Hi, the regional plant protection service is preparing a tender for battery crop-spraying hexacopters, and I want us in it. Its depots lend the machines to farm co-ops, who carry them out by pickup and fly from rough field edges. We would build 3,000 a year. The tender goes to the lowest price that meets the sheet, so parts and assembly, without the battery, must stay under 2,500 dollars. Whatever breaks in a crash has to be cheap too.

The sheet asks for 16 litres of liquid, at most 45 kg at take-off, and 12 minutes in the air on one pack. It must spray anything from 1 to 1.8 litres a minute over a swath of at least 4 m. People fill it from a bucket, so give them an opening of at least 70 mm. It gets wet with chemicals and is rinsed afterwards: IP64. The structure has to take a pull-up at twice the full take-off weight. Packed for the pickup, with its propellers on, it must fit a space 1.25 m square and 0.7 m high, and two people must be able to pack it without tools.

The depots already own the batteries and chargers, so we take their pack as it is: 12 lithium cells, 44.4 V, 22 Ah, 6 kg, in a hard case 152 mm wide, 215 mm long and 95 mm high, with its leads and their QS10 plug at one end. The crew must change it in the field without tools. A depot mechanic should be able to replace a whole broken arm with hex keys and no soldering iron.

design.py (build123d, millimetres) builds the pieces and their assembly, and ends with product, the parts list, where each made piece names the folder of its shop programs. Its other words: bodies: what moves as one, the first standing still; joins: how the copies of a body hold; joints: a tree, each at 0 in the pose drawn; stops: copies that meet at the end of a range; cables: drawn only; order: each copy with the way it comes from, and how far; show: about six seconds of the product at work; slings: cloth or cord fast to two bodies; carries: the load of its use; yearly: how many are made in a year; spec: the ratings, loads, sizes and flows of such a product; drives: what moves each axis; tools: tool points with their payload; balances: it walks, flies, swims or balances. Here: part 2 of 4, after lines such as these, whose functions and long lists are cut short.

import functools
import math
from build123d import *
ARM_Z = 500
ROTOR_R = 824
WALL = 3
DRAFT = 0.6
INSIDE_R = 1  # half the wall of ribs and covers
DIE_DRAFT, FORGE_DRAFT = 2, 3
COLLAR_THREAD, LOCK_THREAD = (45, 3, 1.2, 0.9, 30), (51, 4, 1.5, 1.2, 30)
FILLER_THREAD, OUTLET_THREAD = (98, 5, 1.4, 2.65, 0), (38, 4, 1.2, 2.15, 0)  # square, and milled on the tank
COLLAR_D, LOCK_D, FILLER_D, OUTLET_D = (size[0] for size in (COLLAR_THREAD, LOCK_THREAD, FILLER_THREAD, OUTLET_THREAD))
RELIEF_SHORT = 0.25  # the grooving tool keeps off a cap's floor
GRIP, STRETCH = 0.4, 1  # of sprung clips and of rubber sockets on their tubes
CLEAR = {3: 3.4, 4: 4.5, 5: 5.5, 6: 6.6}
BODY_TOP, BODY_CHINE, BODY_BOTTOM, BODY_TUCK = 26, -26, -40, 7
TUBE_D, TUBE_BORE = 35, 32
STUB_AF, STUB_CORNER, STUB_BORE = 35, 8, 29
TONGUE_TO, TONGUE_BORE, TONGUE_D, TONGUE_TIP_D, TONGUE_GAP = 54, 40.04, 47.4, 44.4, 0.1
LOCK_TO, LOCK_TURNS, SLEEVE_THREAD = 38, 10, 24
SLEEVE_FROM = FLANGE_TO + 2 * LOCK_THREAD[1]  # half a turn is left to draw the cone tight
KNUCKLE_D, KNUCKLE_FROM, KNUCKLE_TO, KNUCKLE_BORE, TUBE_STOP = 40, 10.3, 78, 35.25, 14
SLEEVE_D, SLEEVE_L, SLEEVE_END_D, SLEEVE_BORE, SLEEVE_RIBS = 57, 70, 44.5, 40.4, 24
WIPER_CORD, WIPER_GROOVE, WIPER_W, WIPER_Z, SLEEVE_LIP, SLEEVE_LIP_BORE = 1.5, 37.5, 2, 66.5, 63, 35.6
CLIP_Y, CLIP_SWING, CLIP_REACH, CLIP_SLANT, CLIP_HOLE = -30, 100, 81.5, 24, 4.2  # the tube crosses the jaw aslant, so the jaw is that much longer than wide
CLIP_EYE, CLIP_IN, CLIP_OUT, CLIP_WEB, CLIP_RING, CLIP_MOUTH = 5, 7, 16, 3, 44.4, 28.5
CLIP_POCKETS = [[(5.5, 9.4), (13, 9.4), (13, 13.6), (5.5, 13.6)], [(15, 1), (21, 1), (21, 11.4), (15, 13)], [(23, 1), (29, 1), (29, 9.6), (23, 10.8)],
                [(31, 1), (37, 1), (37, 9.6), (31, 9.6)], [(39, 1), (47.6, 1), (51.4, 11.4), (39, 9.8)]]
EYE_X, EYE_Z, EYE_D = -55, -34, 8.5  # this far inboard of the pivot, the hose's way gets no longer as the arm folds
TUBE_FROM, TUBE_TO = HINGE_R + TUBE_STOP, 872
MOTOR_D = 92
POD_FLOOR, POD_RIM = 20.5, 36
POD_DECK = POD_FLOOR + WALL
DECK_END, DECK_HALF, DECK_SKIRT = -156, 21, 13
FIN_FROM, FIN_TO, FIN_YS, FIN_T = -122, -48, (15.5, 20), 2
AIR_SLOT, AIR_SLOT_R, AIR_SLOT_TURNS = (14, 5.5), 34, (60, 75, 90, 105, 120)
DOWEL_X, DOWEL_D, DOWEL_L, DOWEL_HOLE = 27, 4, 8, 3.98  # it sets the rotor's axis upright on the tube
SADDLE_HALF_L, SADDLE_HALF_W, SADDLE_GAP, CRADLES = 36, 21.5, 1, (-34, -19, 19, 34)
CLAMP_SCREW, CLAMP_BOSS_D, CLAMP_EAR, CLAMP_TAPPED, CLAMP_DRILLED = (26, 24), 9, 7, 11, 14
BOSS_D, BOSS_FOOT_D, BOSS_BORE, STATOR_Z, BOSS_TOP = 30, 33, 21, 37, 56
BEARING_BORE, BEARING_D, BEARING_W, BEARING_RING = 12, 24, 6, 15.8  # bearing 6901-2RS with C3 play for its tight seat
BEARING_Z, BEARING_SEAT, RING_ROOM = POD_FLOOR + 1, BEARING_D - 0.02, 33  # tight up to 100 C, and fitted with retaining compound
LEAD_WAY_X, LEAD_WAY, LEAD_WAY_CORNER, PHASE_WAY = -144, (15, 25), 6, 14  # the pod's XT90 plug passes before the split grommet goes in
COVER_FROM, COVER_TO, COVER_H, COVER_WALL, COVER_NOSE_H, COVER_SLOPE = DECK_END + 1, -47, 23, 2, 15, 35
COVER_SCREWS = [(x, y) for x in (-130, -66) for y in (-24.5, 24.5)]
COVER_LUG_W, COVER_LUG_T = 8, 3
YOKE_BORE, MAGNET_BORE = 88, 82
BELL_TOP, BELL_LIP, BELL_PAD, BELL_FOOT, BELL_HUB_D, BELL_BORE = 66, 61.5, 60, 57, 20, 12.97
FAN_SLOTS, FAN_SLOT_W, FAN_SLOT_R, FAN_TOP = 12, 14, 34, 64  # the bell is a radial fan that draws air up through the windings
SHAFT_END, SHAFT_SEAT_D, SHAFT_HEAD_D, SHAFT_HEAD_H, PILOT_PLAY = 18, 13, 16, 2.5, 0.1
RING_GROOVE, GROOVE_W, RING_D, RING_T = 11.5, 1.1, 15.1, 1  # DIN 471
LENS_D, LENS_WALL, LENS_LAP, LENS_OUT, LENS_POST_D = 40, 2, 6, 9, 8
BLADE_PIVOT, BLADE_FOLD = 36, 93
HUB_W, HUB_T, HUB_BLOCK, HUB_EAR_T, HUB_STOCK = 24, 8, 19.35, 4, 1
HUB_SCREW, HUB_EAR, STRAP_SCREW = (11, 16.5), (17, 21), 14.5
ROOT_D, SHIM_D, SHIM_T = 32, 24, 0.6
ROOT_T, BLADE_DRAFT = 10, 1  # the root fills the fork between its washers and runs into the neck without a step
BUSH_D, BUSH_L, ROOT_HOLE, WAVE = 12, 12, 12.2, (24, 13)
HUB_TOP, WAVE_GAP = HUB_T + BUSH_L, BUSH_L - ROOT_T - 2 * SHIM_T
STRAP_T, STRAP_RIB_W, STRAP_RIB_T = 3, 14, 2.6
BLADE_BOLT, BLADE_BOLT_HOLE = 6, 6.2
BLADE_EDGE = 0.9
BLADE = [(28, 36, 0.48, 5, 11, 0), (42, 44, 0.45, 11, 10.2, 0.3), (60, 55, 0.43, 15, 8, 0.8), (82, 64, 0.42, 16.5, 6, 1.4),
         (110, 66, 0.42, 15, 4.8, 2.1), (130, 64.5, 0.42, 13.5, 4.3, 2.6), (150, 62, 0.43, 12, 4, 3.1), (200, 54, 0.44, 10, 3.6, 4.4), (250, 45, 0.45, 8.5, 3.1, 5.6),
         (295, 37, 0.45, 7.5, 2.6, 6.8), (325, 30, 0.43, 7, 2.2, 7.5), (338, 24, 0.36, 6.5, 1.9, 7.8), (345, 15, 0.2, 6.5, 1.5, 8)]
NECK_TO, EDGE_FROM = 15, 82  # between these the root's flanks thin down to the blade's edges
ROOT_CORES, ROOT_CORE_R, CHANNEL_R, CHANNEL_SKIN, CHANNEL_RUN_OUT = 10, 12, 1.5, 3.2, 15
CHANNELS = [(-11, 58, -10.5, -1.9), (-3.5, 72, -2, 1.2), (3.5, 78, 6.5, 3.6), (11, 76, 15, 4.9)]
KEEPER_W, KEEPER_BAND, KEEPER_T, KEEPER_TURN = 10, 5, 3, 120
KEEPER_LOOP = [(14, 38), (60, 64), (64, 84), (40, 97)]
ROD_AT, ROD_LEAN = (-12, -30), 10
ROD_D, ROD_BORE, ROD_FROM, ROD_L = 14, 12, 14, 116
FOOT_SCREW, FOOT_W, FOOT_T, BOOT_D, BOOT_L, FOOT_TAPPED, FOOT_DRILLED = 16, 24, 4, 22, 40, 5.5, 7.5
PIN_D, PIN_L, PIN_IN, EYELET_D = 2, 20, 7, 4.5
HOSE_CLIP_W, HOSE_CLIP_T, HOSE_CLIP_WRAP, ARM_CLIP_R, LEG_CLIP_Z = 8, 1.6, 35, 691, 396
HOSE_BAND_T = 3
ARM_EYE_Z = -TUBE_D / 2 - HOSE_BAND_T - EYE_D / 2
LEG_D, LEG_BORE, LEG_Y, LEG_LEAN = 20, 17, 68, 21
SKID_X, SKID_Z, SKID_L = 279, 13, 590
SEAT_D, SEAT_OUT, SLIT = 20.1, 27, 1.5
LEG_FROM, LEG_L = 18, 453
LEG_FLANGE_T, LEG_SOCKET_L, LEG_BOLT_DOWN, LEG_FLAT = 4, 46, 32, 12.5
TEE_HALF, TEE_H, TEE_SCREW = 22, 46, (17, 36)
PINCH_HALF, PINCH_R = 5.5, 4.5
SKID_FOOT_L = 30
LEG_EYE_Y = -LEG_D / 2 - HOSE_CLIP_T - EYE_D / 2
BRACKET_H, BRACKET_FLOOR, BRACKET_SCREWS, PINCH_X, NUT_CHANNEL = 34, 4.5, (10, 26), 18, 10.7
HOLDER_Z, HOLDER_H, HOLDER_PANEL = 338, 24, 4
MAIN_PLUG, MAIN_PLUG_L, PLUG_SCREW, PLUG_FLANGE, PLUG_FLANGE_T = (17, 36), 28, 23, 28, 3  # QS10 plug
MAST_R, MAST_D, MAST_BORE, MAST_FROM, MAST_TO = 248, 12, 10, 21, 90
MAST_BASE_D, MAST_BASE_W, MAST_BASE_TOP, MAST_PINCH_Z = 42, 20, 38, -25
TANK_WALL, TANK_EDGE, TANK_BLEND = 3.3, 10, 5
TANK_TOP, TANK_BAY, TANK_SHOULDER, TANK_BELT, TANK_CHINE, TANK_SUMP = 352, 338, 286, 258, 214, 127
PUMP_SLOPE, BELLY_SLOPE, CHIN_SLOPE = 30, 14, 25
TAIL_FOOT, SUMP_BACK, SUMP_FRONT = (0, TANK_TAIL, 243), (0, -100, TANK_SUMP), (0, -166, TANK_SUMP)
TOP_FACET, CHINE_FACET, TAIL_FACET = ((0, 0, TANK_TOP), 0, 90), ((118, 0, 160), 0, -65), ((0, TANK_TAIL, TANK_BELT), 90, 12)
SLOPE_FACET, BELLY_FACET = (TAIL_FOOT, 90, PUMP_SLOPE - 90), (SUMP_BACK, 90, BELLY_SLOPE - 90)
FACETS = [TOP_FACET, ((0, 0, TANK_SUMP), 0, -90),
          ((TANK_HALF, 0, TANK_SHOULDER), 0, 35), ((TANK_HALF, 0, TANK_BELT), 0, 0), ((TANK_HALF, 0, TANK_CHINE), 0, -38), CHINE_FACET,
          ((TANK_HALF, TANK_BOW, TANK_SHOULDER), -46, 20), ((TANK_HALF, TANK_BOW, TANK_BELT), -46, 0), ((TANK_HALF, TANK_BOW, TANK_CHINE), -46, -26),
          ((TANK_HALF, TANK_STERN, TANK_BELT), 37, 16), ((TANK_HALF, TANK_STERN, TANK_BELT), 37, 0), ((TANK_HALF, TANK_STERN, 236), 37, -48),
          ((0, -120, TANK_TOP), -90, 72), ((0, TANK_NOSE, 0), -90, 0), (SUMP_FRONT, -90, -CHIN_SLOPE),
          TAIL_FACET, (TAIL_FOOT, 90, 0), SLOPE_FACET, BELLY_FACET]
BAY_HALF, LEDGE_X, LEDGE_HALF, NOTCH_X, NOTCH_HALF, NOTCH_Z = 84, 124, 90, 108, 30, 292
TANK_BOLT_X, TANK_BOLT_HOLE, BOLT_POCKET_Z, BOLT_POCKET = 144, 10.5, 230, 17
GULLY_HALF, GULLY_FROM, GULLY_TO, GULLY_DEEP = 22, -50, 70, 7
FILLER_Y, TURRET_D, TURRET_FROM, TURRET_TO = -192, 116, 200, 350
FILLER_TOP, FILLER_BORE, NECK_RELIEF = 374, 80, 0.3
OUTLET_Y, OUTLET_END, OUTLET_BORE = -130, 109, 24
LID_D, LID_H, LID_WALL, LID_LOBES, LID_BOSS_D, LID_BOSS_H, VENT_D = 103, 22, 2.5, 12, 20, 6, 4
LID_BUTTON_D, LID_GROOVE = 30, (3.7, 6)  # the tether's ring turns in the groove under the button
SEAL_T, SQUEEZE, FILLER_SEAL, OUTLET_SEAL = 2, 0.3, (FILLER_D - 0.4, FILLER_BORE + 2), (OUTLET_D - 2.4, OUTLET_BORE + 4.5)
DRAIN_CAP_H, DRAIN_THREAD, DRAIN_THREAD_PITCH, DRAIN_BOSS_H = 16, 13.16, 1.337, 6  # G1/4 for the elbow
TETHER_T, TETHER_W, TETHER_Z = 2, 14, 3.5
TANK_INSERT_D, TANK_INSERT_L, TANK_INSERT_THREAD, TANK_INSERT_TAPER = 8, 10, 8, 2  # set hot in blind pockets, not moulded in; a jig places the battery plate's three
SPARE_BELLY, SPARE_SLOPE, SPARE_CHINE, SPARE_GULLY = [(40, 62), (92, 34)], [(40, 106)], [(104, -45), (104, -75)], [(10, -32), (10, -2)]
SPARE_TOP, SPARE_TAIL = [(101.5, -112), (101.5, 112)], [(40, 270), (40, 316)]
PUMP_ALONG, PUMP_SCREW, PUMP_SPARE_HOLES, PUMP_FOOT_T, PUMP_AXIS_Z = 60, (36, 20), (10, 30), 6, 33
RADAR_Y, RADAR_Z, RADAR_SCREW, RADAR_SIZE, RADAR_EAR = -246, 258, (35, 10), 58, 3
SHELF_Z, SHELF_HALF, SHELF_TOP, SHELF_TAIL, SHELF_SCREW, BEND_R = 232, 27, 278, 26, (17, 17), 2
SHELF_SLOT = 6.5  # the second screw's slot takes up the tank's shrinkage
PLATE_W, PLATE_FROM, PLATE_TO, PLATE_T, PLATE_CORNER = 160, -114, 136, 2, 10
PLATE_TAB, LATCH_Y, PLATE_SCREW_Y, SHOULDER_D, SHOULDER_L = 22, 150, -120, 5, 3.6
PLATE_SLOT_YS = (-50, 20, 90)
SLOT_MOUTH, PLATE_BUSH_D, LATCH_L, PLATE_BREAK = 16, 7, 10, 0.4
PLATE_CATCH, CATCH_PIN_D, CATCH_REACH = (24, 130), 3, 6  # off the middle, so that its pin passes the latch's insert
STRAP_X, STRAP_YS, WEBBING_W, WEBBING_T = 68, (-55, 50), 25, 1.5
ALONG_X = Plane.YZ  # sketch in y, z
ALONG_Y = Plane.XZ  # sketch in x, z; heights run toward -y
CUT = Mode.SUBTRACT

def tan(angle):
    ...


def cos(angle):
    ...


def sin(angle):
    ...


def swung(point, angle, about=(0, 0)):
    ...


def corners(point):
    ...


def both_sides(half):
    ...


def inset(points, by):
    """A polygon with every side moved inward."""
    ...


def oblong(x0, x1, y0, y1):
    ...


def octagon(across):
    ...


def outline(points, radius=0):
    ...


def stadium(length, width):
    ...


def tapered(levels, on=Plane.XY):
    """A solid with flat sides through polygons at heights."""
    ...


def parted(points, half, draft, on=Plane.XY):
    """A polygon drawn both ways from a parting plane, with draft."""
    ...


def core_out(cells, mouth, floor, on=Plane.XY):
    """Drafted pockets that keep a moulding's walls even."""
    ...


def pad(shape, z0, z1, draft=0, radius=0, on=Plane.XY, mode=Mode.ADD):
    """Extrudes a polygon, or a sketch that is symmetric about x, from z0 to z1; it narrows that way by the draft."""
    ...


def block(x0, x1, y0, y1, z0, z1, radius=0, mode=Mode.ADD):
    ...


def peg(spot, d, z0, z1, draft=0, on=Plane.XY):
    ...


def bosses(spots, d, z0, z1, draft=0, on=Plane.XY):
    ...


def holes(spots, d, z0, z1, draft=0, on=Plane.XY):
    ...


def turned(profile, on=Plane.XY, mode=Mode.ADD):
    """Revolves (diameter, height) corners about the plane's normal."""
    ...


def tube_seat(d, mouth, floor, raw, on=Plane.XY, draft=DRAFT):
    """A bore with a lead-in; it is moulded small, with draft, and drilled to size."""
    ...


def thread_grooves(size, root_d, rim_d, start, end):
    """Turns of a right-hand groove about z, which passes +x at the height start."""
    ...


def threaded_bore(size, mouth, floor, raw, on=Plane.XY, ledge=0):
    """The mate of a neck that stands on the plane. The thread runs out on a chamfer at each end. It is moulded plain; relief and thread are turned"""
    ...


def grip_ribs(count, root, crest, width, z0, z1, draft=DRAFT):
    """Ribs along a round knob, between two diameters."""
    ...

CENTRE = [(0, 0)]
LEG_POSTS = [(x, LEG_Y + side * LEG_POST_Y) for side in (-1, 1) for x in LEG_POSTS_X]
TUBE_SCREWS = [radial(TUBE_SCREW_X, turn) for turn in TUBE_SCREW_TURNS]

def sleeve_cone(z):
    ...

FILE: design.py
def make_lock_sleeve(raw=False):
    """Its thread runs on the inner hinge's tongue, and its cone draws tongue and outer hinge together. An O-ring in its lip drags on the tube, so it stays where it is put."""
    cone = TONGUE_TO - SLEEVE_FROM + 2
    lip = [(SLEEVE_LIP_BORE, SLEEVE_L), (SLEEVE_LIP_BORE + 0.2, SLEEVE_LIP), (SLEEVE_BORE, SLEEVE_LIP)]
    with BuildPart() as part:
        turned([(TONGUE_D, 0), (SLEEVE_D, 0), (SLEEVE_D - 0.6, SLEEVE_THREAD), (SLEEVE_D - 5, cone), (SLEEVE_END_D + 2.5, SLEEVE_L - 18), (SLEEVE_END_D, SLEEVE_L - 1),
                (SLEEVE_END_D - 2, SLEEVE_L), *lip, (SLEEVE_BORE + 0.5, cone + 8), sleeve_cone(cone), sleeve_cone(SLEEVE_THREAD)])
        grip_ribs(SLEEVE_RIBS, SLEEVE_D - 7, SLEEVE_D + 1.2, 3.4, 0, cone)
        threaded_bore(LOCK_THREAD, 0, SLEEVE_THREAD, raw)
        if not raw:
            holes(CENTRE, WIPER_GROOVE, WIPER_Z - WIPER_W / 2, WIPER_Z + WIPER_W / 2)
    return part.part


def make_folding_clip():
    """Swung out, it snaps over the neighbour's folded tube just inboard of the blade keeper."""
    mouth = CLIP_REACH + CLIP_SLANT / 2 + math.sqrt(TUBE_D ** 2 - CLIP_MOUTH ** 2) / 2
    jaw = TUBE_D + 0.4
    with BuildPart() as part:
        side_view = [(0, CLIP_OUT), (14, CLIP_OUT), (36, 12), (55, 14.5), (mouth, CLIP_MOUTH / 2 + 4), (mouth + 10, CLIP_MOUTH / 2 + 6.5)]
        shape = [*side_view, *[(x, -z) for x, z in side_view[::-1]]]
        add(parted(shape, CLIP_EYE, 1, ALONG_Y))
        for side in (1, -1):
            pad(Pos(CLIP_REACH, 0) * stadium(CLIP_RING + CLIP_SLANT, CLIP_RING), 0, side * CLIP_EYE, 1, on=ALONG_Y)
        bosses(CENTRE, 2 * CLIP_EYE, -CLIP_OUT, CLIP_OUT)
        block(-CLIP_EYE, CLIP_EYE + 0.6, -CLIP_EYE, CLIP_EYE, -CLIP_IN, CLIP_IN, mode=CUT)
        cells = [[(x, side * z) for x, z in cell] for cell in CLIP_POCKETS for side in (1, -1)]
        for side in (1, -1):
            core_out(cells, side * CLIP_EYE, side * CLIP_WEB / 2, ALONG_Y)
            pad(oblong(0, 13, -CLIP_IN, CLIP_IN), side * CLIP_EYE, side * CLIP_WEB / 2, on=ALONG_Y, mode=CUT)
            pad(Pos(CLIP_REACH, 0) * stadium(jaw + CLIP_SLANT, jaw), side * CLIP_EYE, 0, 1, on=ALONG_Y, mode=CUT)
        lead_in = [(CLIP_REACH, CLIP_MOUTH / 2), (mouth + 2, CLIP_MOUTH / 2), (mouth + 14, CLIP_MOUTH / 2 + 5)]
        gap = [*lead_in, *[(x, -z) for x, z in lead_in[::-1]]]
        add(parted(gap, CLIP_EYE, -1, ALONG_Y), mode=CUT)
        holes(CENTRE, CLIP_HOLE, -CLIP_OUT, CLIP_OUT)
    return part.part


# ---------------------------------------------------------------- Pod and propeller

def lead_way(grown=0):
    return oblong(*[side * (size / 2 + grown) + at for size, at in zip(LEAD_WAY, (LEAD_WAY_X, 0)) for side in (-1, 1)])


def cover_lugs(z0, z1):
    for x, y in COVER_SCREWS[1::2]:
        pad(stadium(2 * y + COVER_LUG_W, COVER_LUG_W), z0, z1, DIE_DRAFT, on=Plane((x, 0, 0), (0, 1, 0)))


def make_pod_base(raw=False):
    """Vented motor dish, bearing boss, finned controller deck and tube saddle in one die casting."""
    with BuildPart() as part:
        turned([(0, POD_FLOOR), (MOTOR_D + 1, POD_FLOOR), (MOTOR_D, POD_RIM), (MOTOR_D - 4, POD_RIM), (MOTOR_D - 5.2, POD_DECK + 1), (MOTOR_D - 7, POD_DECK), (0, POD_DECK)])
        pad(oblong(DECK_END, -SADDLE_HALF_L, -DECK_HALF, DECK_HALF), POD_FLOOR, POD_DECK, DIE_DRAFT, 2)
        pad(oblong(-MOTOR_D / 2 - 2, -MOTOR_D / 2 + 6, -PHASE_WAY / 2, PHASE_WAY / 2), POD_RIM, POD_DECK, DIE_DRAFT, mode=CUT)
        seat = [(BOSS_D + 1.6, STATOR_Z + 0.4), (BOSS_D + 0.8, BOSS_TOP)] if raw else [(BOSS_D, STATOR_Z), (BOSS_D, BOSS_TOP)]
        turned([(0, POD_DECK), (BOSS_FOOT_D + 3, POD_DECK), (BOSS_FOOT_D + 1, POD_DECK + 1), (BOSS_FOOT_D, STATOR_Z), *seat, (0, BOSS_TOP)])
        pad(corners((SADDLE_HALF_L, SADDLE_HALF_W)), POD_FLOOR, SADDLE_GAP, 1, 2)
        for a, b in zip(CRADLES, CRADLES[1:]):
            pad(oblong(a + 1.5, b - 1.5, 2.5 - SADDLE_HALF_W, SADDLE_HALF_W - 2.5), SADDLE_GAP, POD_FLOOR, DIE_DRAFT, 2, mode=CUT)
        bosses(corners(CLAMP_SCREW), CLAMP_BOSS_D, SADDLE_GAP, POD_FLOOR, -1)
        pad(oblong(DECK_END + 0.5, DECK_END + 4, -DECK_HALF + 3, DECK_HALF - 3), POD_FLOOR, DECK_SKIRT, DIE_DRAFT, 1)
        pad(oblong(*CRADLES[2:], -DOWEL_D, DOWEL_D), POD_FLOOR, DECK_SKIRT, DIE_DRAFT)
        for y in (side * y for y in FIN_YS for side in (1, -1)):
            pad(oblong(FIN_FROM, FIN_TO, y - FIN_T / 2, y + FIN_T / 2), POD_FLOOR, DECK_SKIRT, DIE_DRAFT)
        cover_lugs(POD_FLOOR, POD_DECK)
        holes(CENTRE, TUBE_D, DECK_END, MOTOR_D, on=ALONG_X)
        pad(lead_way(), POD_DECK, POD_FLOOR, 3, LEAD_WAY_CORNER, mode=CUT)
        for turn in (side * turn for turn in AIR_SLOT_TURNS for side in (1, -1)):
            pad(Pos(AIR_SLOT_R, 0) * stadium(*AIR_SLOT), POD_DECK, POD_FLOOR, 4, on=Plane.XY.rotated((0, 0, turn)), mode=CUT)
        bore = [(BEARING_D - 0.8, 0), (BEARING_D - 1.4, BEARING_W - 0.4)] if raw else [(BEARING_D + 0.6, 0), (BEARING_SEAT, 0.3), (BEARING_SEAT, BEARING_W)]
        bore.append((BOSS_BORE + 0.8, BEARING_W))
        turned([(0, POD_FLOOR), (RING_ROOM + 0.6, POD_FLOOR), (RING_ROOM, BEARING_Z), *[(d, BEARING_Z + z) for d, z in bore], (BOSS_BORE, (BEARING_Z + BOSS_TOP) / 2),
                *[(d, BOSS_TOP - z) for d, z in bore[::-1]], (0, BOSS_TOP)], mode=CUT)
        if not raw:
            holes(corners(CLAMP_SCREW), 4, SADDLE_GAP, SADDLE_GAP + CLAMP_TAPPED)
            holes(corners(CLAMP_SCREW), 3.3, SADDLE_GAP, SADDLE_GAP + CLAMP_DRILLED)
            holes(COVER_SCREWS, 3, POD_FLOOR, POD_DECK)
            holes([(DOWEL_X, 0)], DOWEL_HOLE, 0, POD_DECK)
    return part.part


ROD_PLANE = Plane((ROD_AT[0], 0, ROD_AT[1]), (cos(ROD_LEAN), 0, -sin(ROD_LEAN)), (sin(ROD_LEAN), 0, cos(ROD_LEAN)))
FOOT_SPOTS = [(-FOOT_SCREW, 0), (FOOT_SCREW, 0)]


def make_pod_clamp(raw=False):
    """The lower half of the tube clamp, with a sloping pad for the nozzle rod."""
    reach = CLAMP_SCREW[1] + CLAMP_BOSS_D / 2 + 1
    feet = [tuple(ROD_PLANE.from_local_coords((x, 0, 4)))[:2] for x, _ in FOOT_SPOTS]
    with BuildPart() as part:
        bosses(feet, CLAMP_BOSS_D + 1, -TUBE_D / 2 + 2, -TUBE_D - 2, DIE_DRAFT)
        for x in (-19, -11.5, -4, 17):
            pad(oblong(x - 1.8, x + 1.8, -SADDLE_HALF_W, SADDLE_HALF_W), -SADDLE_GAP - WALL, -TUBE_D - 2, 1.5)
        split(bisect_by=ROD_PLANE, keep=Keep.TOP)
        bosses(CENTRE, TUBE_D + 2 * WALL, -SADDLE_HALF_L, SADDLE_HALF_L, on=ALONG_X)
        block(-SADDLE_HALF_L, SADDLE_HALF_L, -reach, reach, -SADDLE_GAP, -SADDLE_GAP - WALL)
        pad(corners((SADDLE_HALF_L, reach)), -SADDLE_GAP, -2 * TUBE_D, 1.5, 4, mode=Mode.INTERSECT)
        bosses(corners(CLAMP_SCREW), CLAMP_BOSS_D, -CLAMP_EAR, -SADDLE_GAP, -DIE_DRAFT)
        holes(CENTRE, TUBE_D, -MOTOR_D, MOTOR_D, on=ALONG_X)
        if not raw:
            holes(corners(CLAMP_SCREW), CLEAR[4], 0, -CLAMP_EAR)
            holes(FOOT_SPOTS, 3, 0, FOOT_TAPPED, on=ROD_PLANE)
            holes(FOOT_SPOTS, 2.5, 0, FOOT_DRILLED, on=ROD_PLANE)
    return part.part


def make_controller_cover():
    def roof(drop):
        return Plane((COVER_TO, 0, COVER_NOSE_H - drop), z_dir=(sin(COVER_SLOPE), 0, cos(COVER_SLOPE)))
    plan = oblong(COVER_FROM, COVER_TO, -DECK_HALF, DECK_HALF)
    with BuildPart() as room:
        pad(inset(plan, COVER_WALL), 0, COVER_H - COVER_WALL, 2, 2)
        split(bisect_by=roof(COVER_WALL / cos(COVER_SLOPE)), keep=Keep.BOTTOM)
        fillet([e for e in room.edges() if e.bounding_box().min.Z > 1], INSIDE_R)
    with BuildPart() as part:
        pad(plan, 0, COVER_H, 2, 4)
        split(bisect_by=roof(0), keep=Keep.BOTTOM)
        fillet([e for e in part.edges() if e.bounding_box().min.Z > 1], 2)
        cover_lugs(0, COVER_LUG_T)
        add(room.part, mode=CUT)
        pad(both_sides([(PHASE_WAY / 2, 0), (PHASE_WAY / 2 - 1, PHASE_WAY / 2)]), COVER_TO - 4, COVER_TO, on=ALONG_X, mode=CUT)
        holes(COVER_SCREWS, CLEAR[3], 0, COVER_LUG_T)
    return part.part


BELL_UNDER = [(BELL_HUB_D, BELL_FOOT), (BELL_HUB_D + 4, BELL_PAD), (YOKE_BORE - 0.65, BELL_PAD), (YOKE_BORE - 0.05, BELL_PAD + 0.3), (YOKE_BORE - 0.05, BELL_LIP), (MOTOR_D, BELL_LIP)]
BELL_OVER = [(MOTOR_D, BELL_TOP - 1), (MOTOR_D - 10, BELL_TOP)]


def make_motor_bell():
    """Bell, magnet ring and shaft are balanced together, to G6.3, before they go into the pod."""
    with BuildPart() as part:
        turned([(BELL_BORE, BELL_FOOT), *BELL_UNDER, *BELL_OVER, (BELL_BORE + 0.8, BELL_TOP), (BELL_BORE, BELL_TOP - 0.4)])
        with BuildSketch(Plane.XY.offset(BELL_PAD)):
            with PolarLocations(FAN_SLOT_R + FAN_SLOT_W, FAN_SLOTS):
                SlotCenterToCenter(2 * FAN_SLOT_W, FAN_SLOT_W)
        extrude(amount=FAN_TOP - BELL_PAD, mode=CUT)
        holes(corners(HUB_SCREW), 3, BELL_PAD, BELL_TOP)
    return part.part


SHAFT_GROOVES = [(RING_GROOVE, BEARING_Z), (BEARING_BORE - 0.4, BELL_FOOT), (SHAFT_SEAT_D - 0.4, BELL_TOP)]  # the circlip's groove and two grinding reliefs


def make_motor_shaft():
    """The journal passes freely through the bell; only the larger seat is pressed."""
    with BuildPart() as part:
        turned([(0, SHAFT_END), (BEARING_BORE - 0.8, SHAFT_END), (BEARING_BORE, SHAFT_END + 0.4), (BEARING_BORE, BELL_FOOT), (SHAFT_SEAT_D - 0.6, BELL_FOOT),
                (SHAFT_SEAT_D, BELL_FOOT + 0.3), (SHAFT_SEAT_D, BELL_TOP), (0, BELL_TOP)])
        add([Pos(0, 0, z - GROOVE_W) * tube(SHAFT_HEAD_D, d, GROOVE_W) for d, z in SHAFT_GROOVES], mode=CUT)
        bosses(CENTRE, SHAFT_HEAD_D - PILOT_PLAY, BELL_TOP, BELL_TOP + SHAFT_HEAD_H)
    return part.part


PIVOTS = [(BLADE_PIVOT, 0), (-BLADE_PIVOT, 0)]
STRAP_SPOTS = [(STRAP_SCREW, 0), (-STRAP_SCREW, 0)]


def make_propeller_hub(raw=False):
    """Forged, with its sole, top and blade seats milled. The corners of the middle block stop the blades when they are folded."""
    top, reach = HUB_TOP + HUB_STOCK, BLADE_PIVOT + HUB_W
    with BuildPart() as part:
        pad(stadium(2 * BLADE_PIVOT + HUB_W + 1, HUB_W + 1.5), -HUB_STOCK, HUB_T + HUB_STOCK, FORGE_DRAFT)
        pad(corners(HUB_EAR), -HUB_STOCK, HUB_EAR_T, FORGE_DRAFT, 5)
        pad(corners((HUB_BLOCK + 2.5, HUB_W / 2 + 0.1)), HUB_T + HUB_STOCK, top, FORGE_DRAFT, 2)
        holes(CENTRE, SHAFT_HEAD_D + 3, top, HUB_EAR_T, 5)
        if not raw:
            for z0, z1 in ((-HUB_STOCK, 0), (HUB_TOP, top)):
                block(-reach, reach, -HUB_W, HUB_W, z0, z1, mode=CUT)
            for side in (1, -1):
                block(side * HUB_BLOCK, side * reach, -HUB_W, HUB_W, HUB_T, top, mode=CUT)
            holes(CENTRE, SHAFT_HEAD_D, 0, HUB_EAR_T)
            holes(corners(HUB_SCREW), CLEAR[3], 0, HUB_EAR_T)
            holes(PIVOTS, BLADE_BOLT, 0, HUB_T)
            holes(STRAP_SPOTS, 4, 0, HUB_TOP)
    return part.part


def make_hub_strap(raw=False):
    with BuildPart() as part:
        pad(stadium(2 * BLADE_PIVOT + HUB_W, HUB_W), 0, STRAP_T, FORGE_DRAFT)
        pad(stadium(2 * BLADE_PIVOT + STRAP_RIB_W, STRAP_RIB_W), STRAP_T, STRAP_T + STRAP_RIB_T, 20)
        if not raw:
            holes(PIVOTS, BLADE_BOLT_HOLE, 0, STRAP_T + STRAP_RIB_T)
            holes(STRAP_SPOTS, CLEAR[4], 0, STRAP_T + STRAP_RIB_T)
    return part.part


def blade_lines(hand):
    """Upper, mean and lower line of each section, from the leading to the trailing edge; hand 1 turns anticlockwise.
    Both edges are drafted up and down from the mean line, where the mould parts."""
    shares = (0, 0.05, 0.15, 0.3, 0.5, 0.75, 1)
    fullness = (0, 0.5, 0.86, 1, 0.87, 0.5, 0)
    rows = []
    for x, chord, lead, pitch, thick, rise in [(NECK_TO, ROOT_D, 0.5, 0, ROOT_T, 0), *BLADE]:
        foil = min((x - NECK_TO) / (BLADE[2][0] - NECK_TO), 1) ** 0.6
        edge = BLADE_EDGE + (thick - BLADE_EDGE) * max((EDGE_FROM - x) / (EDGE_FROM - NECK_TO), 0) ** 3
        lines = []
        for side in (1, 0, -1):
            lean = abs(side) * edge * tan(BLADE_DRAFT)
            flat = [(chord * (lead - u) + lean * (u - 0.5), foil * 0.14 * chord * (u * (1 - u) - 0.2) + side * (thick - edge) * f / 2) for u, f in zip(shares, fullness)]
            lines.append([Vector(x, hand * y, z + rise + side * edge / 2) for y, z in (swung(p, pitch) for p in flat)])
        rows.append(lines)
    return shares, rows


def blade_cores(hand):
    """The blind holes round the eye, and the channels that fan out along the neck; all have round floors."""
    floor, mouth, ramp = ROOT_T / 2 - CHANNEL_SKIN, CHANNEL_R + ROOT_T * tan(BLADE_DRAFT), Vector(1 / tan(CHANNEL_RUN_OUT), 0, -1) * ROOT_T / 2
    spots = [Vector(x, hand * y, floor) for x, y in (swung((ROOT_CORE_R, 0), (k - (len(CHANNELS) - 1) / 2) * 360 / ROOT_CORES) for k in range(ROOT_CORES))]
    with BuildSketch(ALONG_X) as sketch:
        with BuildLine():
            ThreePointArc((-CHANNEL_R, -CHANNEL_R), (0, 0), (CHANNEL_R, -CHANNEL_R))
            Polyline((CHANNEL_R, -CHANNEL_R), (mouth, -CHANNEL_R - ROOT_T), (-mouth, -CHANNEL_R - ROOT_T), (-CHANNEL_R, -CHANNEL_R))
        make_face()
    section = sketch.sketch.face()
    with BuildPart() as cores:
        with Locations(*spots):
            add(Solid.revolve(section.split(ALONG_Y), 360, Axis.Z))
        for spot, (neck, x, y, z) in zip(spots, CHANNELS):
            end = Vector(x, hand * y, z)
            path = [spot, Vector(NECK_TO, hand * neck, floor), end, end + ramp]
            for a, b in zip(path, path[1:]):
                extrude(Pos(a) * section, (b - a).length, dir=(b - a).normalized())
    return cores.part


def make_blade(hand):
    shares, rows = blade_lines(hand)
    sections = [Wire([*[Edge.make_spline(skin, parameters=list(shares)) for skin in (over, under)],
                      *[Edge.make_line(skin[end], mean[end]) for skin in (over, under) for end in (0, -1)]]) for over, mean, under in rows]
    lean = ROOT_T * tan(BLADE_DRAFT)
    with BuildPart() as part:
        turned([(0, -ROOT_T / 2), (ROOT_D - lean, -ROOT_T / 2), (ROOT_D, 0), (ROOT_D - lean, ROOT_T / 2), (0, ROOT_T / 2)])
        split(bisect_by=ALONG_X, keep=Keep.BOTTOM)
        extrude(Face(sections[0]), NECK_TO, dir=(-1, 0, 0))
        add(Solid.make_loft(sections))
        add(blade_cores(hand), mode=CUT)
        holes(CENTRE, ROOT_HOLE, -ROOT_T, ROOT_T)
    return part.part


def make_blade_ccw():
    return make_blade(1)


def make_blade_cw():
    return make_blade(-1)


def make_blade_keeper():
    """A rubber ring stretched on the tube, and a loop round both folded blades, for transport. y is up on the arm."""
    loop = both_sides(KEEPER_LOOP)
    with BuildPart() as part:
        bosses(CENTRE, TUBE_D + 2 * KEEPER_T + 1, 0, KEEPER_W)
        block(-KEEPER_LOOP[0][0], KEEPER_LOOP[0][0], 0, KEEPER_LOOP[0][1] + KEEPER_T, 0, KEEPER_W, 2)
        pad(loop, 0, KEEPER_BAND, radius=9)
        pad(inset(loop, KEEPER_T), 0, KEEPER_W, radius=6, mode=CUT)
        block(-10, 10, TUBE_D / 2 + 4, KEEPER_LOOP[0][1] - 1, 0, KEEPER_W, 3, CUT)
        holes(CENTRE, TUBE_D - STRETCH, 0, KEEPER_W)
    return part.part


def make_lamp_lens():
    inside = LENS_OUT - LENS_WALL
    with BuildPart() as part:
        turned([(TUBE_D + 0.4, -LENS_LAP), (LENS_D, -LENS_LAP), (LENS_D - 0.4, 2), (LENS_D - 3, LENS_OUT - 2), (LENS_D - 8, LENS_OUT), (CLEAR[3], LENS_OUT), (CLEAR[3], 3),
                (LENS_POST_D - 1, 3), (LENS_POST_D - 0.6, inside), (LENS_D - 9.5, inside), (TUBE_BORE + 1.4, inside - 1.4), (TUBE_BORE + 1.8, 0), (TUBE_D + 0.2, 0)])
        bosses([swung((10.5, 0), 45 * k) for k in range(8)], 6, LENS_OUT, LENS_OUT + 0.8, 55)
    return part.part

def make_nozzle_root():
    with BuildPart() as part:
        pad(stadium(2 * FOOT_SCREW + 11, FOOT_W), 0, -FOOT_T, 2)
        bosses(CENTRE, BOOT_D, -FOOT_T, -BOOT_L, 2.5)
        holes(CENTRE, ROD_D - STRETCH, -ROD_FROM, -BOOT_L)
        holes(CENTRE, ROD_D - 2, 0, FOOT_T - ROD_FROM, 2)
        holes(FOOT_SPOTS, EYELET_D, 0, -FOOT_T)
        holes([(0, -ROD_FROM - PIN_IN)], PIN_D, -BOOT_D, BOOT_D, on=ALONG_Y)
    return part.part


def tube(d, bore, length):
    with BuildPart() as part:
        with BuildSketch():
            Circle(d / 2)
            Circle(bore / 2, mode=CUT)
        extrude(amount=length)
    return part.part


ROD_PINS = (PIN_IN, ROD_L - PIN_IN)


def make_nozzle_rod():
    with BuildPart() as part:
        add(tube(ROD_D, ROD_BORE, ROD_L))
        holes([(0, z) for z in ROD_PINS], PIN_D, -ROD_D, ROD_D, on=ALONG_Y)
    return part.part


def make_leg_hose_clip():
    """A C that snaps on the leg, with an eye for the hose or the pump's leads."""
    eye = [(0, LEG_EYE_Y)]
    with BuildPart() as part:
        bosses(CENTRE, LEG_D - GRIP + 2 * HOSE_CLIP_T, 0, HOSE_CLIP_W, DRAFT)
        bosses(eye, EYE_D + 2 * HOSE_CLIP_T, 0, HOSE_CLIP_W, DRAFT)
        holes(CENTRE, LEG_D - GRIP, 0, HOSE_CLIP_W, -DRAFT)
        holes(eye, EYE_D, 0, HOSE_CLIP_W, -DRAFT)
        pad([(0, 0), swung((LEG_D, 0), HOSE_CLIP_WRAP), (0, LEG_D), swung((LEG_D, 0), 180 - HOSE_CLIP_WRAP)], HOSE_CLIP_W, 0, DRAFT, mode=CUT)
    return part.part


def make_arm_hose_clip():
    """A closed rubber band stretched on the tube, with an eye for the hose."""
    with BuildPart() as part:
        bosses(CENTRE, TUBE_D - STRETCH + 2 * HOSE_BAND_T, 0, HOSE_CLIP_W)
        bosses([(0, ARM_EYE_Z)], EYE_D + 2 * HOSE_BAND_T, 0, HOSE_CLIP_W)
        holes(CENTRE, TUBE_D - STRETCH, 0, HOSE_CLIP_W)
        holes([(0, ARM_EYE_Z)], EYE_D, 0, HOSE_CLIP_W)
    return part.part


# ---------------------------------------------------------------- Landing gear; z runs up the leg, x outward

def leg_x(z):
    return SKID_X - (z - SKID_Z) * tan(LEG_LEAN)


def up_leg(z):
    return (z - SKID_Z) / cos(LEG_LEAN)


LEVEL = Plane((0, 0, 0), (cos(LEG_LEAN), 0, -sin(LEG_LEAN)), (sin(LEG_LEAN), 0, cos(LEG_LEAN)))
BELLY_Z = ARM_Z + BODY_BOTTOM
LEG_TOP = LEG_FROM + LEG_L - up_leg(BELLY_Z)
FLANGE_SPOTS = [(x - leg_x(BELLY_Z), y - LEG_Y) for x, y in LEG_POSTS]
BRACKET_SPOT = (TANK_BOLT_X - leg_x(TANK_BELT), 0)


def make_leg_socket(raw=False):
    (x0, y0), (x1, y1) = FLANGE_SPOTS[0], FLANGE_SPOTS[-1]
    with BuildPart() as part:
        pad(oblong((x0 - 6) * cos(LEG_LEAN), SEAT_OUT / 2 + 2, y0 - 5.5, y1 + 5.5), 14, -14, 1, 5)
        split(bisect_by=LEVEL.offset(-LEG_FLANGE_T), keep=Keep.TOP)
        flats = tapered([(corners((SEAT_OUT, LEG_FLAT + (z + LEG_BOLT_DOWN) * tan(DRAFT))), z) for z in (-LEG_SOCKET_L, 14)])
        add(peg((0, 0), SEAT_OUT - 1, -LEG_SOCKET_L, 14, -DRAFT) & flats)
        add([tapered([(oblong(x0 * cos(LEG_LEAN), -8, y - 1.5, y + 1.5), 8), (oblong(-11.5, -8, y - 1, y + 1), -30)]) for y in (-5, 5)])
        split(bisect_by=LEVEL, keep=Keep.BOTTOM)
        tube_seat(SEAT_D, -LEG_SOCKET_L, LEG_TOP, raw)
        holes(CENTRE, LEG_BORE, LEG_TOP, 14, -1.5)
        if not raw:
            holes(FLANGE_SPOTS, CLEAR[3], 0, -LEG_FLANGE_T, on=LEVEL)
            holes([(0, -LEG_BOLT_DOWN)], CLEAR[3], -SEAT_OUT, SEAT_OUT, on=ALONG_Y)
    return part.part


def make_leg():
    with BuildPart() as part:
        add(tube(LEG_D, LEG_BORE, LEG_L))
        holes([(0, LEG_L - LEG_TOP - LEG_BOLT_DOWN)], CLEAR[3], -LEG_D, LEG_D, on=ALONG_Y)
    return part.part


SKID_HOLES = [(0, SKID_L / 2 + side * LEG_Y) for side in (-1, 1)]


def make_skid():
    with BuildPart() as part:
        add(tube(LEG_D, LEG_BORE, SKID_L))
        holes(SKID_HOLES, CLEAR[3], -LEG_D, LEG_D, on=ALONG_X)
    return part.part


TEE_SPOTS = [(side * TEE_SCREW[0], TEE_SCREW[1]) for side in (-1, 1)]
TEE_D = 2 * SKID_Z - 1
TEE_PAD = TEE_D / 2 + 0.2


def tee_slit():
    return tapered([(corners((SLIT / 2 + by, TEE_HALF + 2)), z) for by, z in ((0.4, TEE_H), (0, LEG_FROM + 4))])


def make_skid_tee(raw=False):
    with BuildPart() as part:
        bosses(CENTRE, TEE_D, -TEE_HALF, TEE_HALF, on=ALONG_Y)
        turned([(0, 0), (TEE_D - 1, 0), (SEAT_OUT - 1, LEG_FROM), (SEAT_OUT - 1, TEE_H), (0, TEE_H)])
        for side in (1, -1):
            pad(oblong(-TEE_SCREW[0] - PINCH_R, TEE_SCREW[0] + PINCH_R, TEE_SCREW[1] - 6, TEE_SCREW[1] + 6), 0, side * PINCH_HALF, 1, PINCH_R, ALONG_X)
            bosses(CENTRE, 8, side * (TEE_PAD - 2), side * TEE_PAD, 5, ALONG_X)
        for side in (1, -1):
            tube_seat(SEAT_D, side * TEE_HALF, 0, raw, ALONG_Y)
        tube_seat(LEG_D, TEE_H, LEG_FROM, raw)
        add([tee_slit(), peg((0, 0), LEG_BORE + 1, LEG_FROM, 0, 1).cut(peg((0, 0), TEE_D - 2, -TEE_HALF, TEE_HALF, on=ALONG_Y))], mode=CUT)
        if not raw:
            holes(TEE_SPOTS, CLEAR[3], -PINCH_HALF, PINCH_HALF, on=ALONG_X)
            holes(CENTRE, CLEAR[3], -TEE_D, TEE_D, on=ALONG_X)
    return part.part


def make_skid_foot():
    with BuildPart() as part:
        bosses(CENTRE, 2 * SKID_Z, -WALL, SKID_FOOT_L - WALL)
        fillet(part.edges().filter_by(GeomType.CIRCLE).sort_by(Axis.Z)[0], WALL)
        holes(CENTRE, LEG_D - STRETCH, 0, SKID_FOOT_L)
    return part.part


def pinch_ring(z0, z1):
    """A collar for a leg, with an ear on its outer side for the pinch screws."""
    bosses(CENTRE, SEAT_OUT, z0, z1, DRAFT)
    pad(oblong(0, PINCH_X + PINCH_R + 0.5, -PINCH_HALF, PINCH_HALF), z0, z1, DRAFT, 2)


def pinch_half(z0, z):
    return PINCH_HALF - (z - z0) * tan(DRAFT)


def pinch_slit(z0, z1, screws, raw):
    tube_seat(LEG_D, z1, z0, raw)
    pad(oblong(0, 2 * PINCH_X, -SLIT / 2 - (z1 - z0) * tan(DRAFT), SLIT / 2 + (z1 - z0) * tan(DRAFT)), z1, z0, DRAFT, mode=CUT)
    if not raw:
        holes([(PINCH_X, z) for z in screws], CLEAR[3], -PINCH_HALF, PINCH_HALF, on=ALONG_Y)


BRACKET_FROM = -10


def make_tank_bracket(raw=False):
    toe = (BRACKET_SPOT[0] - 10) * cos(LEG_LEAN)
    half = NUT_CHANNEL / 2 + WALL
    with BuildPart() as channel:
        pad(oblong(toe - 5, 0, WALL - half, half - WALL), BRACKET_H + 5, BRACKET_FROM, DRAFT)
        split(bisect_by=LEVEL.offset(BRACKET_FLOOR), keep=Keep.TOP)
    with BuildPart() as part:
        pad(oblong(toe, 0, -half, half), BRACKET_FROM, BRACKET_H - 4, DRAFT, 2)
        add(channel.part, mode=CUT)
        pinch_ring(BRACKET_FROM, BRACKET_H)
        split(bisect_by=LEVEL, keep=Keep.TOP)
        pinch_slit(BRACKET_FROM, BRACKET_H, BRACKET_SCREWS, raw)
        if not raw:
            holes([BRACKET_SPOT], CLEAR[6], 0, BRACKET_FLOOR, on=LEVEL)
    return part.part


HOLDER_OUT = SEAT_OUT / 2 + 1 + MAIN_PLUG[0] / 2
PLUG_SPOTS = [(-HOLDER_OUT, side * PLUG_SCREW) for side in (-1, 1)]


def holder_slit():
    return tapered([(oblong(0, 2 * PINCH_X, -SLIT / 2 - by, SLIT / 2 + by), z) for by, z in ((0, -HOLDER_H / 2), (HOLDER_H * tan(DRAFT), HOLDER_H / 2))])


def make_plug_holder(raw=False):
    """A leg collar with a closed frame. The main socket's flange is screwed on behind it, so that the frame takes the plug's pull."""
    wide, high, half = MAIN_PLUG[0] / 2 + 0.15, MAIN_PLUG[1] / 2 + 0.15, HOLDER_H / 2
    outer, inner = -HOLDER_OUT - wide - WALL, wide - HOLDER_OUT
    frame = [(outer, PLUG_FLANGE), (inner, PLUG_FLANGE), (inner + 2, high), (inner + 2, -high), (inner, -PLUG_FLANGE), (outer, -PLUG_FLANGE)]
    with BuildPart() as part:
        bosses(CENTRE, SEAT_OUT, -half, half)
        add(parted(corners((SEAT_OUT, half)), SEAT_OUT, DRAFT, ALONG_Y), mode=Mode.INTERSECT)
        add(parted(oblong(0, PINCH_X + PINCH_R + 0.5, -8, 8), PINCH_HALF, 1, ALONG_Y))
        add(parted(frame, HOLDER_PANEL / 2, 1, ALONG_Y))
        add(parted(oblong(-HOLDER_OUT - wide, inner, -high, high), HOLDER_PANEL / 2, -1, ALONG_Y), mode=CUT)
        tube_seat(LEG_D, half, -half - LEG_D / 2, raw)
        add(holder_slit(), mode=CUT)
        if not raw:
            holes([(PINCH_X, 0), *PLUG_SPOTS], CLEAR[3], -PINCH_HALF, PINCH_HALF, on=ALONG_Y)
    return part.part


def make_mast_base(raw=False):
    """Two ribs beside the lock nut keep it from turning."""
    half, foot, rib = MAST_BASE_W / 2, MAST_PINCH_Z - PINCH_R - 0.5, PINCH_HALF + 2
    low, high = (MAST_PINCH_Z + side * (NUTS[3][0] / 2 + 0.1) for side in (-1, 1))
    ear = [(-PINCH_HALF, foot), (rib, foot), (rib, low), (PINCH_HALF, low), (PINCH_HALF, high), (rib, high), (rib, 0), (-PINCH_HALF, 0)]
    with BuildPart() as part:
        bosses(CENTRE, MAST_D + 2 * WALL, 0, MAST_BASE_TOP)
        for side in (1, -1):
            bosses(CENTRE, MAST_BASE_D, 0, side * half, DRAFT, ALONG_X)
        add(parted(ear, 6, DRAFT, ALONG_X))
        add([parted(shape, half, -DRAFT, ALONG_X) for shape in (octagon(STUB_AF), oblong(-SLIT / 2, SLIT / 2, -MAST_BASE_D, 0))], mode=CUT)
        holes(CENTRE, MAST_D + 0.05, MAST_FROM, MAST_BASE_TOP, -DRAFT)
        if not raw:
            holes([(0, MAST_PINCH_Z)], CLEAR[3], -PINCH_HALF, PINCH_HALF, on=ALONG_Y)
    return part.part


def make_antenna_mast():
    return tube(MAST_D, MAST_BORE, MAST_TO - MAST_FROM)


# ---------------------------------------------------------------- Tank

def facet(point, bearing, rise):
    return Plane(point, z_dir=(cos(bearing) * cos(rise), sin(bearing) * cos(rise), sin(rise)))


def on_facet(row, spots, view=Plane.XY):
    """Places on a facet and on its mirror image, from where they lie in a view."""
    faces = zip((1, -1), (facet(*row), facet(*mirrored([row])[0])))
    return [Plane(face.intersect(Axis(view.from_local_coords((side * x, y)), view.z_dir)), z_dir=face.z_dir).location for side, face in faces for x, y in spots]


def faceted(facets, radius, grown=0):
    """The solid behind a set of facets, with all its edges rounded, grown or shrunk evenly."""
    core = Solid.make_box(700, 700, 700, Plane((-350, -350, -100)))
    for row in facets:
        core = core.split(facet(*row).offset(-radius), Keep.BOTTOM)
    return core.offset_3d([], radius + grown)


def mirrored(facets):
    return [((-x, y, z), 180 - bearing, rise) for (x, y, z), bearing, rise in facets]


def recess(x, y0, y1, z, way, lean):
    """Facets of a recess in the tank's side, open outward and up (way 1) or down (way -1)."""
    return [((x, 0, z), 180, -way * lean), ((0, y0, z), -90, -way * lean), ((0, y1, z), 90, -way * lean), ((0, 0, z), 0, -way * 90)]


PUMP_PLANE = Plane(Vector(TAIL_FOOT) + Vector(0, -cos(PUMP_SLOPE), -sin(PUMP_SLOPE)) * PUMP_ALONG, (1, 0, 0), (0, sin(PUMP_SLOPE), -cos(PUMP_SLOPE)))
RADAR_PLANE = Plane((0, RADAR_Y, RADAR_Z), (1, 0, 0), (0, -1, 0))
CHIN_PLANE = Plane((0, SUMP_FRONT[1] - (SHELF_Z - TANK_SUMP) * tan(CHIN_SLOPE), SHELF_Z), (1, 0, 0), (0, -cos(CHIN_SLOPE), -sin(CHIN_SLOPE)))
CHIN_SPOTS = [(side * SHELF_SCREW[0], -SHELF_SCREW[1]) for side in (-1, 1)]
RADAR_SPOTS = [(side * RADAR_SCREW[0], RADAR_SCREW[1]) for side in (-1, 1)]
TANK_BOLTS = corners((TANK_BOLT_X, LEG_Y))
GULLY_FLOOR = ((0, SUMP_BACK[1], TANK_SUMP + GULLY_DEEP), 90, BELLY_SLOPE - 90)
TANK_INSERTS = [*[PUMP_PLANE.location * Pos(*spot) for spot in corners(PUMP_SCREW)], *[CHIN_PLANE.location * Pos(*spot) for spot in CHIN_SPOTS],
                *[Pos(x, y, TANK_BAY) for x, y in ((0, PLATE_SCREW_Y), (0, LATCH_Y), PLATE_CATCH)],
                *on_facet(BELLY_FACET, SPARE_BELLY), *on_facet(SLOPE_FACET, SPARE_SLOPE), *on_facet(CHINE_FACET, SPARE_CHINE), *on_facet(GULLY_FLOOR, SPARE_GULLY),
                *on_facet(TOP_FACET, SPARE_TOP), *on_facet(TAIL_FACET, SPARE_TAIL, ALONG_Y)]
NECKS = [(Plane((0, FILLER_Y, TURRET_TO)), FILLER_THREAD, FILLER_TOP - TURRET_TO), (Plane((0, OUTLET_Y, TANK_SUMP), (1, 0, 0), (0, 0, -1)), OUTLET_THREAD, TANK_SUMP - OUTLET_END)]
LID_FLOOR, DRAIN_FLOOR = FILLER_TOP - TURRET_TO + SEAL_T - SQUEEZE, TANK_SUMP - OUTLET_END + SEAL_T - SQUEEZE  # from the foot of each neck


@functools.cache
def tank_form(wall=0):
    """The tank's outside, or with a wall the room inside it."""
    notch = recess(NOTCH_X, -NOTCH_HALF, NOTCH_HALF, NOTCH_Z, 1, 4)
    sides = [recess(LEDGE_X, -LEDGE_HALF, LEDGE_HALF, TANK_BELT, 1, 8)]
    sides += [recess(TANK_BOLT_X - BOLT_POCKET, y - BOLT_POCKET, y + BOLT_POCKET, BOLT_POCKET_Z, -1, 4) for y in (-LEG_Y, LEG_Y)]
    bay = [((BAY_HALF, 0, TANK_BAY), 0, -15), ((-BAY_HALF, 0, TANK_BAY), 180, -15), ((0, 0, TANK_BAY), 0, -90)]
    gully = [((GULLY_HALF, 0, TANK_SUMP), 0, 4), ((-GULLY_HALF, 0, TANK_SUMP), 180, 4), ((0, GULLY_FROM, TANK_SUMP), -90, 10), ((0, GULLY_TO, TANK_SUMP), 90, 10),
             ((0, SUMP_BACK[1], TANK_SUMP + GULLY_DEEP), -90, 90 - BELLY_SLOPE)]
    hull = faceted(FACETS + mirrored([row for row in FACETS if row[0][0]]), TANK_EDGE, -wall)
    turret = peg((0, FILLER_Y), TURRET_D - 2 * wall, TURRET_FROM, TURRET_TO - wall).split(CHIN_PLANE.offset(-wall - 1), Keep.BOTTOM)
    rims = [edge for edge in turret.edges() if edge.geom_type != GeomType.LINE and edge.center().Z > TURRET_FROM + 1]
    with BuildPart() as part:
        add(hull)
        for blend, hollows in ((TANK_BLEND + 2, (notch, mirrored(notch))), (TANK_BLEND, (*sides, *map(mirrored, sides), bay, gully))):
            add([faceted(rows, 4, wall) for rows in hollows], mode=CUT)
            fillet(part.edges(Select.NEW), blend - wall)
        add(turret.fillet(6 - wall, rims))
        fillet(part.edges(Select.NEW), 3 + wall)
        add([peg((0, 0), size[0] - 2 * wall, -2 * TANK_WALL, length - wall, on=base) for base, size, length in NECKS])
        if wall:
            fillet(part.edges(Select.NEW), wall - 0.3)
        holes(TANK_BOLTS, TANK_BOLT_HOLE + 2 * wall, BOLT_POCKET_Z - 1, TANK_BELT + 1)
    return part.part


@functools.cache
def tank_skin_and_room():
    """The wall closes behind each insert's pocket, unbroken."""
    d, pocket = TANK_INSERT_D + 0.1 + 2 * TANK_WALL, peg((0, 0), TANK_INSERT_D, 0, -TANK_INSERT_L, TANK_INSERT_TAPER)
    with BuildPart() as boss:
        bosses(CENTRE, d, 0, -TANK_INSERT_L - TANK_WALL, TANK_INSERT_TAPER)
        fillet(boss.edges().sort_by(Axis.Z)[0], TANK_WALL)
        bosses(CENTRE, d + 3.8, 1 - TANK_WALL, -TANK_WALL - 2, 45)
    return [tank_form(wall).cut(*[place * shape for place in TANK_INSERTS]) for wall, shape in ((0, pocket), (TANK_WALL, boss.solid()))]


def make_tank():
    skin, room = tank_skin_and_room()
    grooves = []
    for base, size, length in NECKS:
        d, pitch, deep, wide, _ = size
        relief = peg((0, 0), d + 1, pitch - wide / 2 - NECK_RELIEF, pitch + wide / 2 + NECK_RELIEF).cut(peg((0, 0), d - 2 * deep - 0.2, 0, length)).solid()
        grooves += [base * groove for groove in (relief, *thread_grooves(size, d - 2 * deep, d + 0.4, pitch, length + wide / 2))]
    with BuildPart() as part:
        add(skin)
        add([room, peg((0, FILLER_Y), FILLER_BORE, FILLER_TOP, TURRET_TO), peg((0, OUTLET_Y), OUTLET_BORE, OUTLET_END, TANK_SUMP)], mode=CUT)
        add(grooves, mode=CUT)
    return part.part


def make_filler_cap(raw=False):
    """From the face that bears on the seal."""
    skirt, top, (low, high) = LID_WALL - LID_H, LID_WALL + LID_BOSS_H, LID_GROOVE
    button = [(LID_BUTTON_D + 0.6, LID_WALL), (LID_BUTTON_D + 0.4, low), (LID_BOSS_D, low), (LID_BOSS_D, high), (LID_BUTTON_D, high), (LID_BUTTON_D - 0.1, top - 1), (LID_BUTTON_D - 3, top)]
    with BuildPart() as part:
        turned([(FILLER_BORE, skirt), (LID_D, skirt), (LID_D - 0.8, LID_WALL - 1), (LID_D - 4, LID_WALL), *button,
                (VENT_D, top), (VENT_D, LID_BOSS_H), (LID_BOSS_D - 5.3, LID_BOSS_H), (LID_BOSS_D - 5, 0), (FILLER_BORE, 0)])
        grip_ribs(LID_LOBES, LID_D - 4, LID_D + 2.8, 12, skirt, LID_WALL - 4, 1)
        turned([(LID_D - 18, LID_WALL), (LID_D - 19, LID_WALL + 1), (LID_D - 22, LID_WALL + 1), (LID_D - 23, LID_WALL)])
        grip_ribs(6, LID_BOSS_D + 14, LID_D - 21, 2, LID_WALL, LID_WALL + 0.9, 10)
        threaded_bore(FILLER_THREAD, LID_FLOOR + skirt, LID_FLOOR, raw, Plane.XY.offset(-LID_FLOOR))
    return part.part


def make_outlet_cap(raw=False):
    """From the face that bears on the seal."""
    floor = -WALL - DRAIN_BOSS_H
    with BuildPart() as part:
        turned([(0, DRAIN_CAP_H), (OUTLET_D + 5, DRAIN_CAP_H), (OUTLET_D + 4.4, 1 - WALL), (OUTLET_D + 2.4, -WALL), (DRAIN_THREAD + 6, -WALL), (DRAIN_THREAD + 5.6, floor), (0, floor)])
        grip_ribs(10, OUTLET_D + 2, OUTLET_D + 7, 4, DRAIN_CAP_H, 0, 1)
        holes(CENTRE, DRAIN_THREAD - 1.6 * raw, floor, 0, DRAFT * raw)
        threaded_bore(OUTLET_THREAD, DRAIN_FLOOR - DRAIN_CAP_H, DRAIN_FLOOR, raw, Plane((0, 0, DRAIN_FLOOR), (1, 0, 0), (0, 0, -1)), RELIEF_SHORT)
    return part.part


def make_filler_seal():
    return tube(*FILLER_SEAL, SEAL_T)


def make_outlet_seal():
    return tube(*OUTLET_SEAL, SEAL_T)


TETHER_TOP, TETHER_REACH = LID_FLOOR + LID_GROOVE[0] + 0.1, LID_D / 2 + 13


def make_cap_tether():
    """A ring stretched into the neck's relief, a ring under the cap's button, and a strap that bows out in front; from the turret's top."""
    low, high = TETHER_Z, TETHER_TOP
    with BuildPart() as part:
        pad(oblong(-TETHER_REACH, 20, low, high + TETHER_T), -TETHER_W / 2, TETHER_W / 2, radius=11, on=ALONG_X)
        pad(oblong(TETHER_T - TETHER_REACH, 30, low + TETHER_T, high), -TETHER_W, TETHER_W, radius=11 - TETHER_T, on=ALONG_X, mode=CUT)
        block(-TETHER_W, TETHER_W, 0, 30, 0, 2 * high, mode=CUT)
        bosses(CENTRE, FILLER_D + 9, low, low + TETHER_T)
        bosses(CENTRE, LID_BUTTON_D + 2, high, high + TETHER_T)
        holes(CENTRE, FILLER_D - 2 * FILLER_THREAD[2] - 0.2 - STRETCH, low, low + TETHER_T)
        holes(CENTRE, LID_BOSS_D + 0.4, high, high + TETHER_T)
    return part.part


def plate_rims(face):
    """The edges of a face of the plate that hands and straps meet: its outline and the straps' slots."""
    return [face.outer_wire(), *[wire for wire in face.inner_wires() if abs(wire.bounding_box().center().X) > STRAP_X - 10]]


def make_battery_plate(raw=False):
    nose = PLATE_SCREW_Y - 9
    half = [(PLATE_TAB - 4, nose), (PLATE_TAB + 10, PLATE_FROM), (PLATE_W / 2, PLATE_FROM), (PLATE_W / 2, PLATE_TO), (PLATE_TAB + 14, PLATE_TO), (PLATE_TAB, LATCH_Y + 14)]
    with BuildPart() as part:
        with BuildSketch():
            add(outline(both_sides(half), PLATE_CORNER))
            for side in (-1, 1):
                with Locations(*[(side * 32, y) for y in range(-70, 111, 20)]):
                    SlotOverall(46, 6, rotation=-side * 35, mode=CUT)
                with Locations(*[(side * x, y) for x in (STRAP_X, STRAP_X - 9) for y in STRAP_YS], (side * STRAP_X, 115)):
                    SlotOverall(WEBBING_W + 7, 4, rotation=90, mode=CUT)
            with Locations(*[(0, y) for y in PLATE_SLOT_YS]):
                SlotOverall(32, 4, rotation=90, mode=CUT)
            with Locations((0, LATCH_Y), PLATE_CATCH):
                Circle(PLATE_BUSH_D / 2, mode=CUT)
            with Locations((0, PLATE_SCREW_Y - 5)):
                SlotCenterToCenter(10, CLEAR[SHOULDER_D], rotation=90, mode=CUT)  # it slides under the front screw's head
            add(outline(both_sides([(SLOT_MOUTH / 2, nose), (1, PLATE_SCREW_Y)])), mode=CUT)
        extrude(amount=PLATE_T)
        if not raw:
            chamfer([edge for face in part.faces().filter_by(Plane.XY) for rim in plate_rims(face) for edge in rim.edges()], PLATE_BREAK)
    return part.part


SHELF_KNEE = CHIN_PLANE.origin.Y
SHELF_EAR = [(SHELF_HALF, RADAR_Z - 8), (RADAR_SCREW[0] + 7, RADAR_Z + 4), (RADAR_SCREW[0] + 7, SHELF_TOP - 4), (RADAR_SCREW[0] + 3, SHELF_TOP)]


def make_radar_bracket():
    """An upright leg for the radar, a shelf, and a leg that lies on the tank's chin."""
    knee, down = Vector(SHELF_KNEE, SHELF_Z), Vector(sin(CHIN_SLOPE), -cos(CHIN_SLOPE))
    out = Vector(-cos(CHIN_SLOPE), -sin(CHIN_SLOPE)) * PLATE_T
    tail = knee + down * SHELF_TAIL
    inner = [Vector(RADAR_Y + PLATE_T, SHELF_Z), knee + out + down * (PLATE_T * tan((90 - CHIN_SLOPE) / 2))]
    outer = [Vector(RADAR_Y, SHELF_Z - PLATE_T), knee]
    with BuildPart() as part:
        with BuildSketch(ALONG_X) as section:
            Polygon((RADAR_Y, SHELF_TOP), outer[0], inner[1], tail + out, tail, knee, inner[0], (RADAR_Y + PLATE_T, SHELF_TOP), align=None)
            for bends, radius in ((inner, BEND_R), (outer, BEND_R + PLATE_T)):
                fillet([section.vertices().sort_by_distance(bend)[0] for bend in bends], radius)
        extrude(amount=RADAR_SIZE, both=True)
        pad(both_sides([(SHELF_HALF, TANK_SUMP), *SHELF_EAR]), 0, 1 - RADAR_Y, on=ALONG_Y, mode=Mode.INTERSECT)
        holes(RADAR_SPOTS, CLEAR[3], 0, -PLATE_T, on=RADAR_PLANE)
        holes(CHIN_SPOTS[:1], CLEAR[4], 0, PLATE_T, on=CHIN_PLANE)
        pad(Pos(*CHIN_SPOTS[1]) * stadium(SHELF_SLOT, CLEAR[4]), 0, PLATE_T, on=CHIN_PLANE, mode=CUT)
    return part.part


# ---------------------------------------------------------------- Bought units

def make_arm_tube():
    """Lead way, dowel hole and screw holes are cut in one jig."""
    pod = Plane((ROTOR_R - TUBE_FROM, 0, 0))
    with BuildPart() as part:
        bosses(CENTRE, TUBE_D, 0, TUBE_TO - TUBE_FROM, on=ALONG_X)
        holes(CENTRE, TUBE_BORE, 0, TUBE_TO - TUBE_FROM, on=ALONG_X)
        pad(lead_way(), 0, TUBE_D, radius=LEAD_WAY_CORNER, on=pod, mode=CUT)
        holes([(DOWEL_X, 0)], DOWEL_D + 0.05, 0, TUBE_D, on=pod)
        add([Pos(-TUBE_STOP, 0, 0) * peg((0, 0), 4.1, 0, TUBE_D, on=face) for face in TUBE_SCREWS], mode=CUT)
    return part.part


WINDING = (56, 78, 2)  # inside and outside diameter, and overhang of the coils
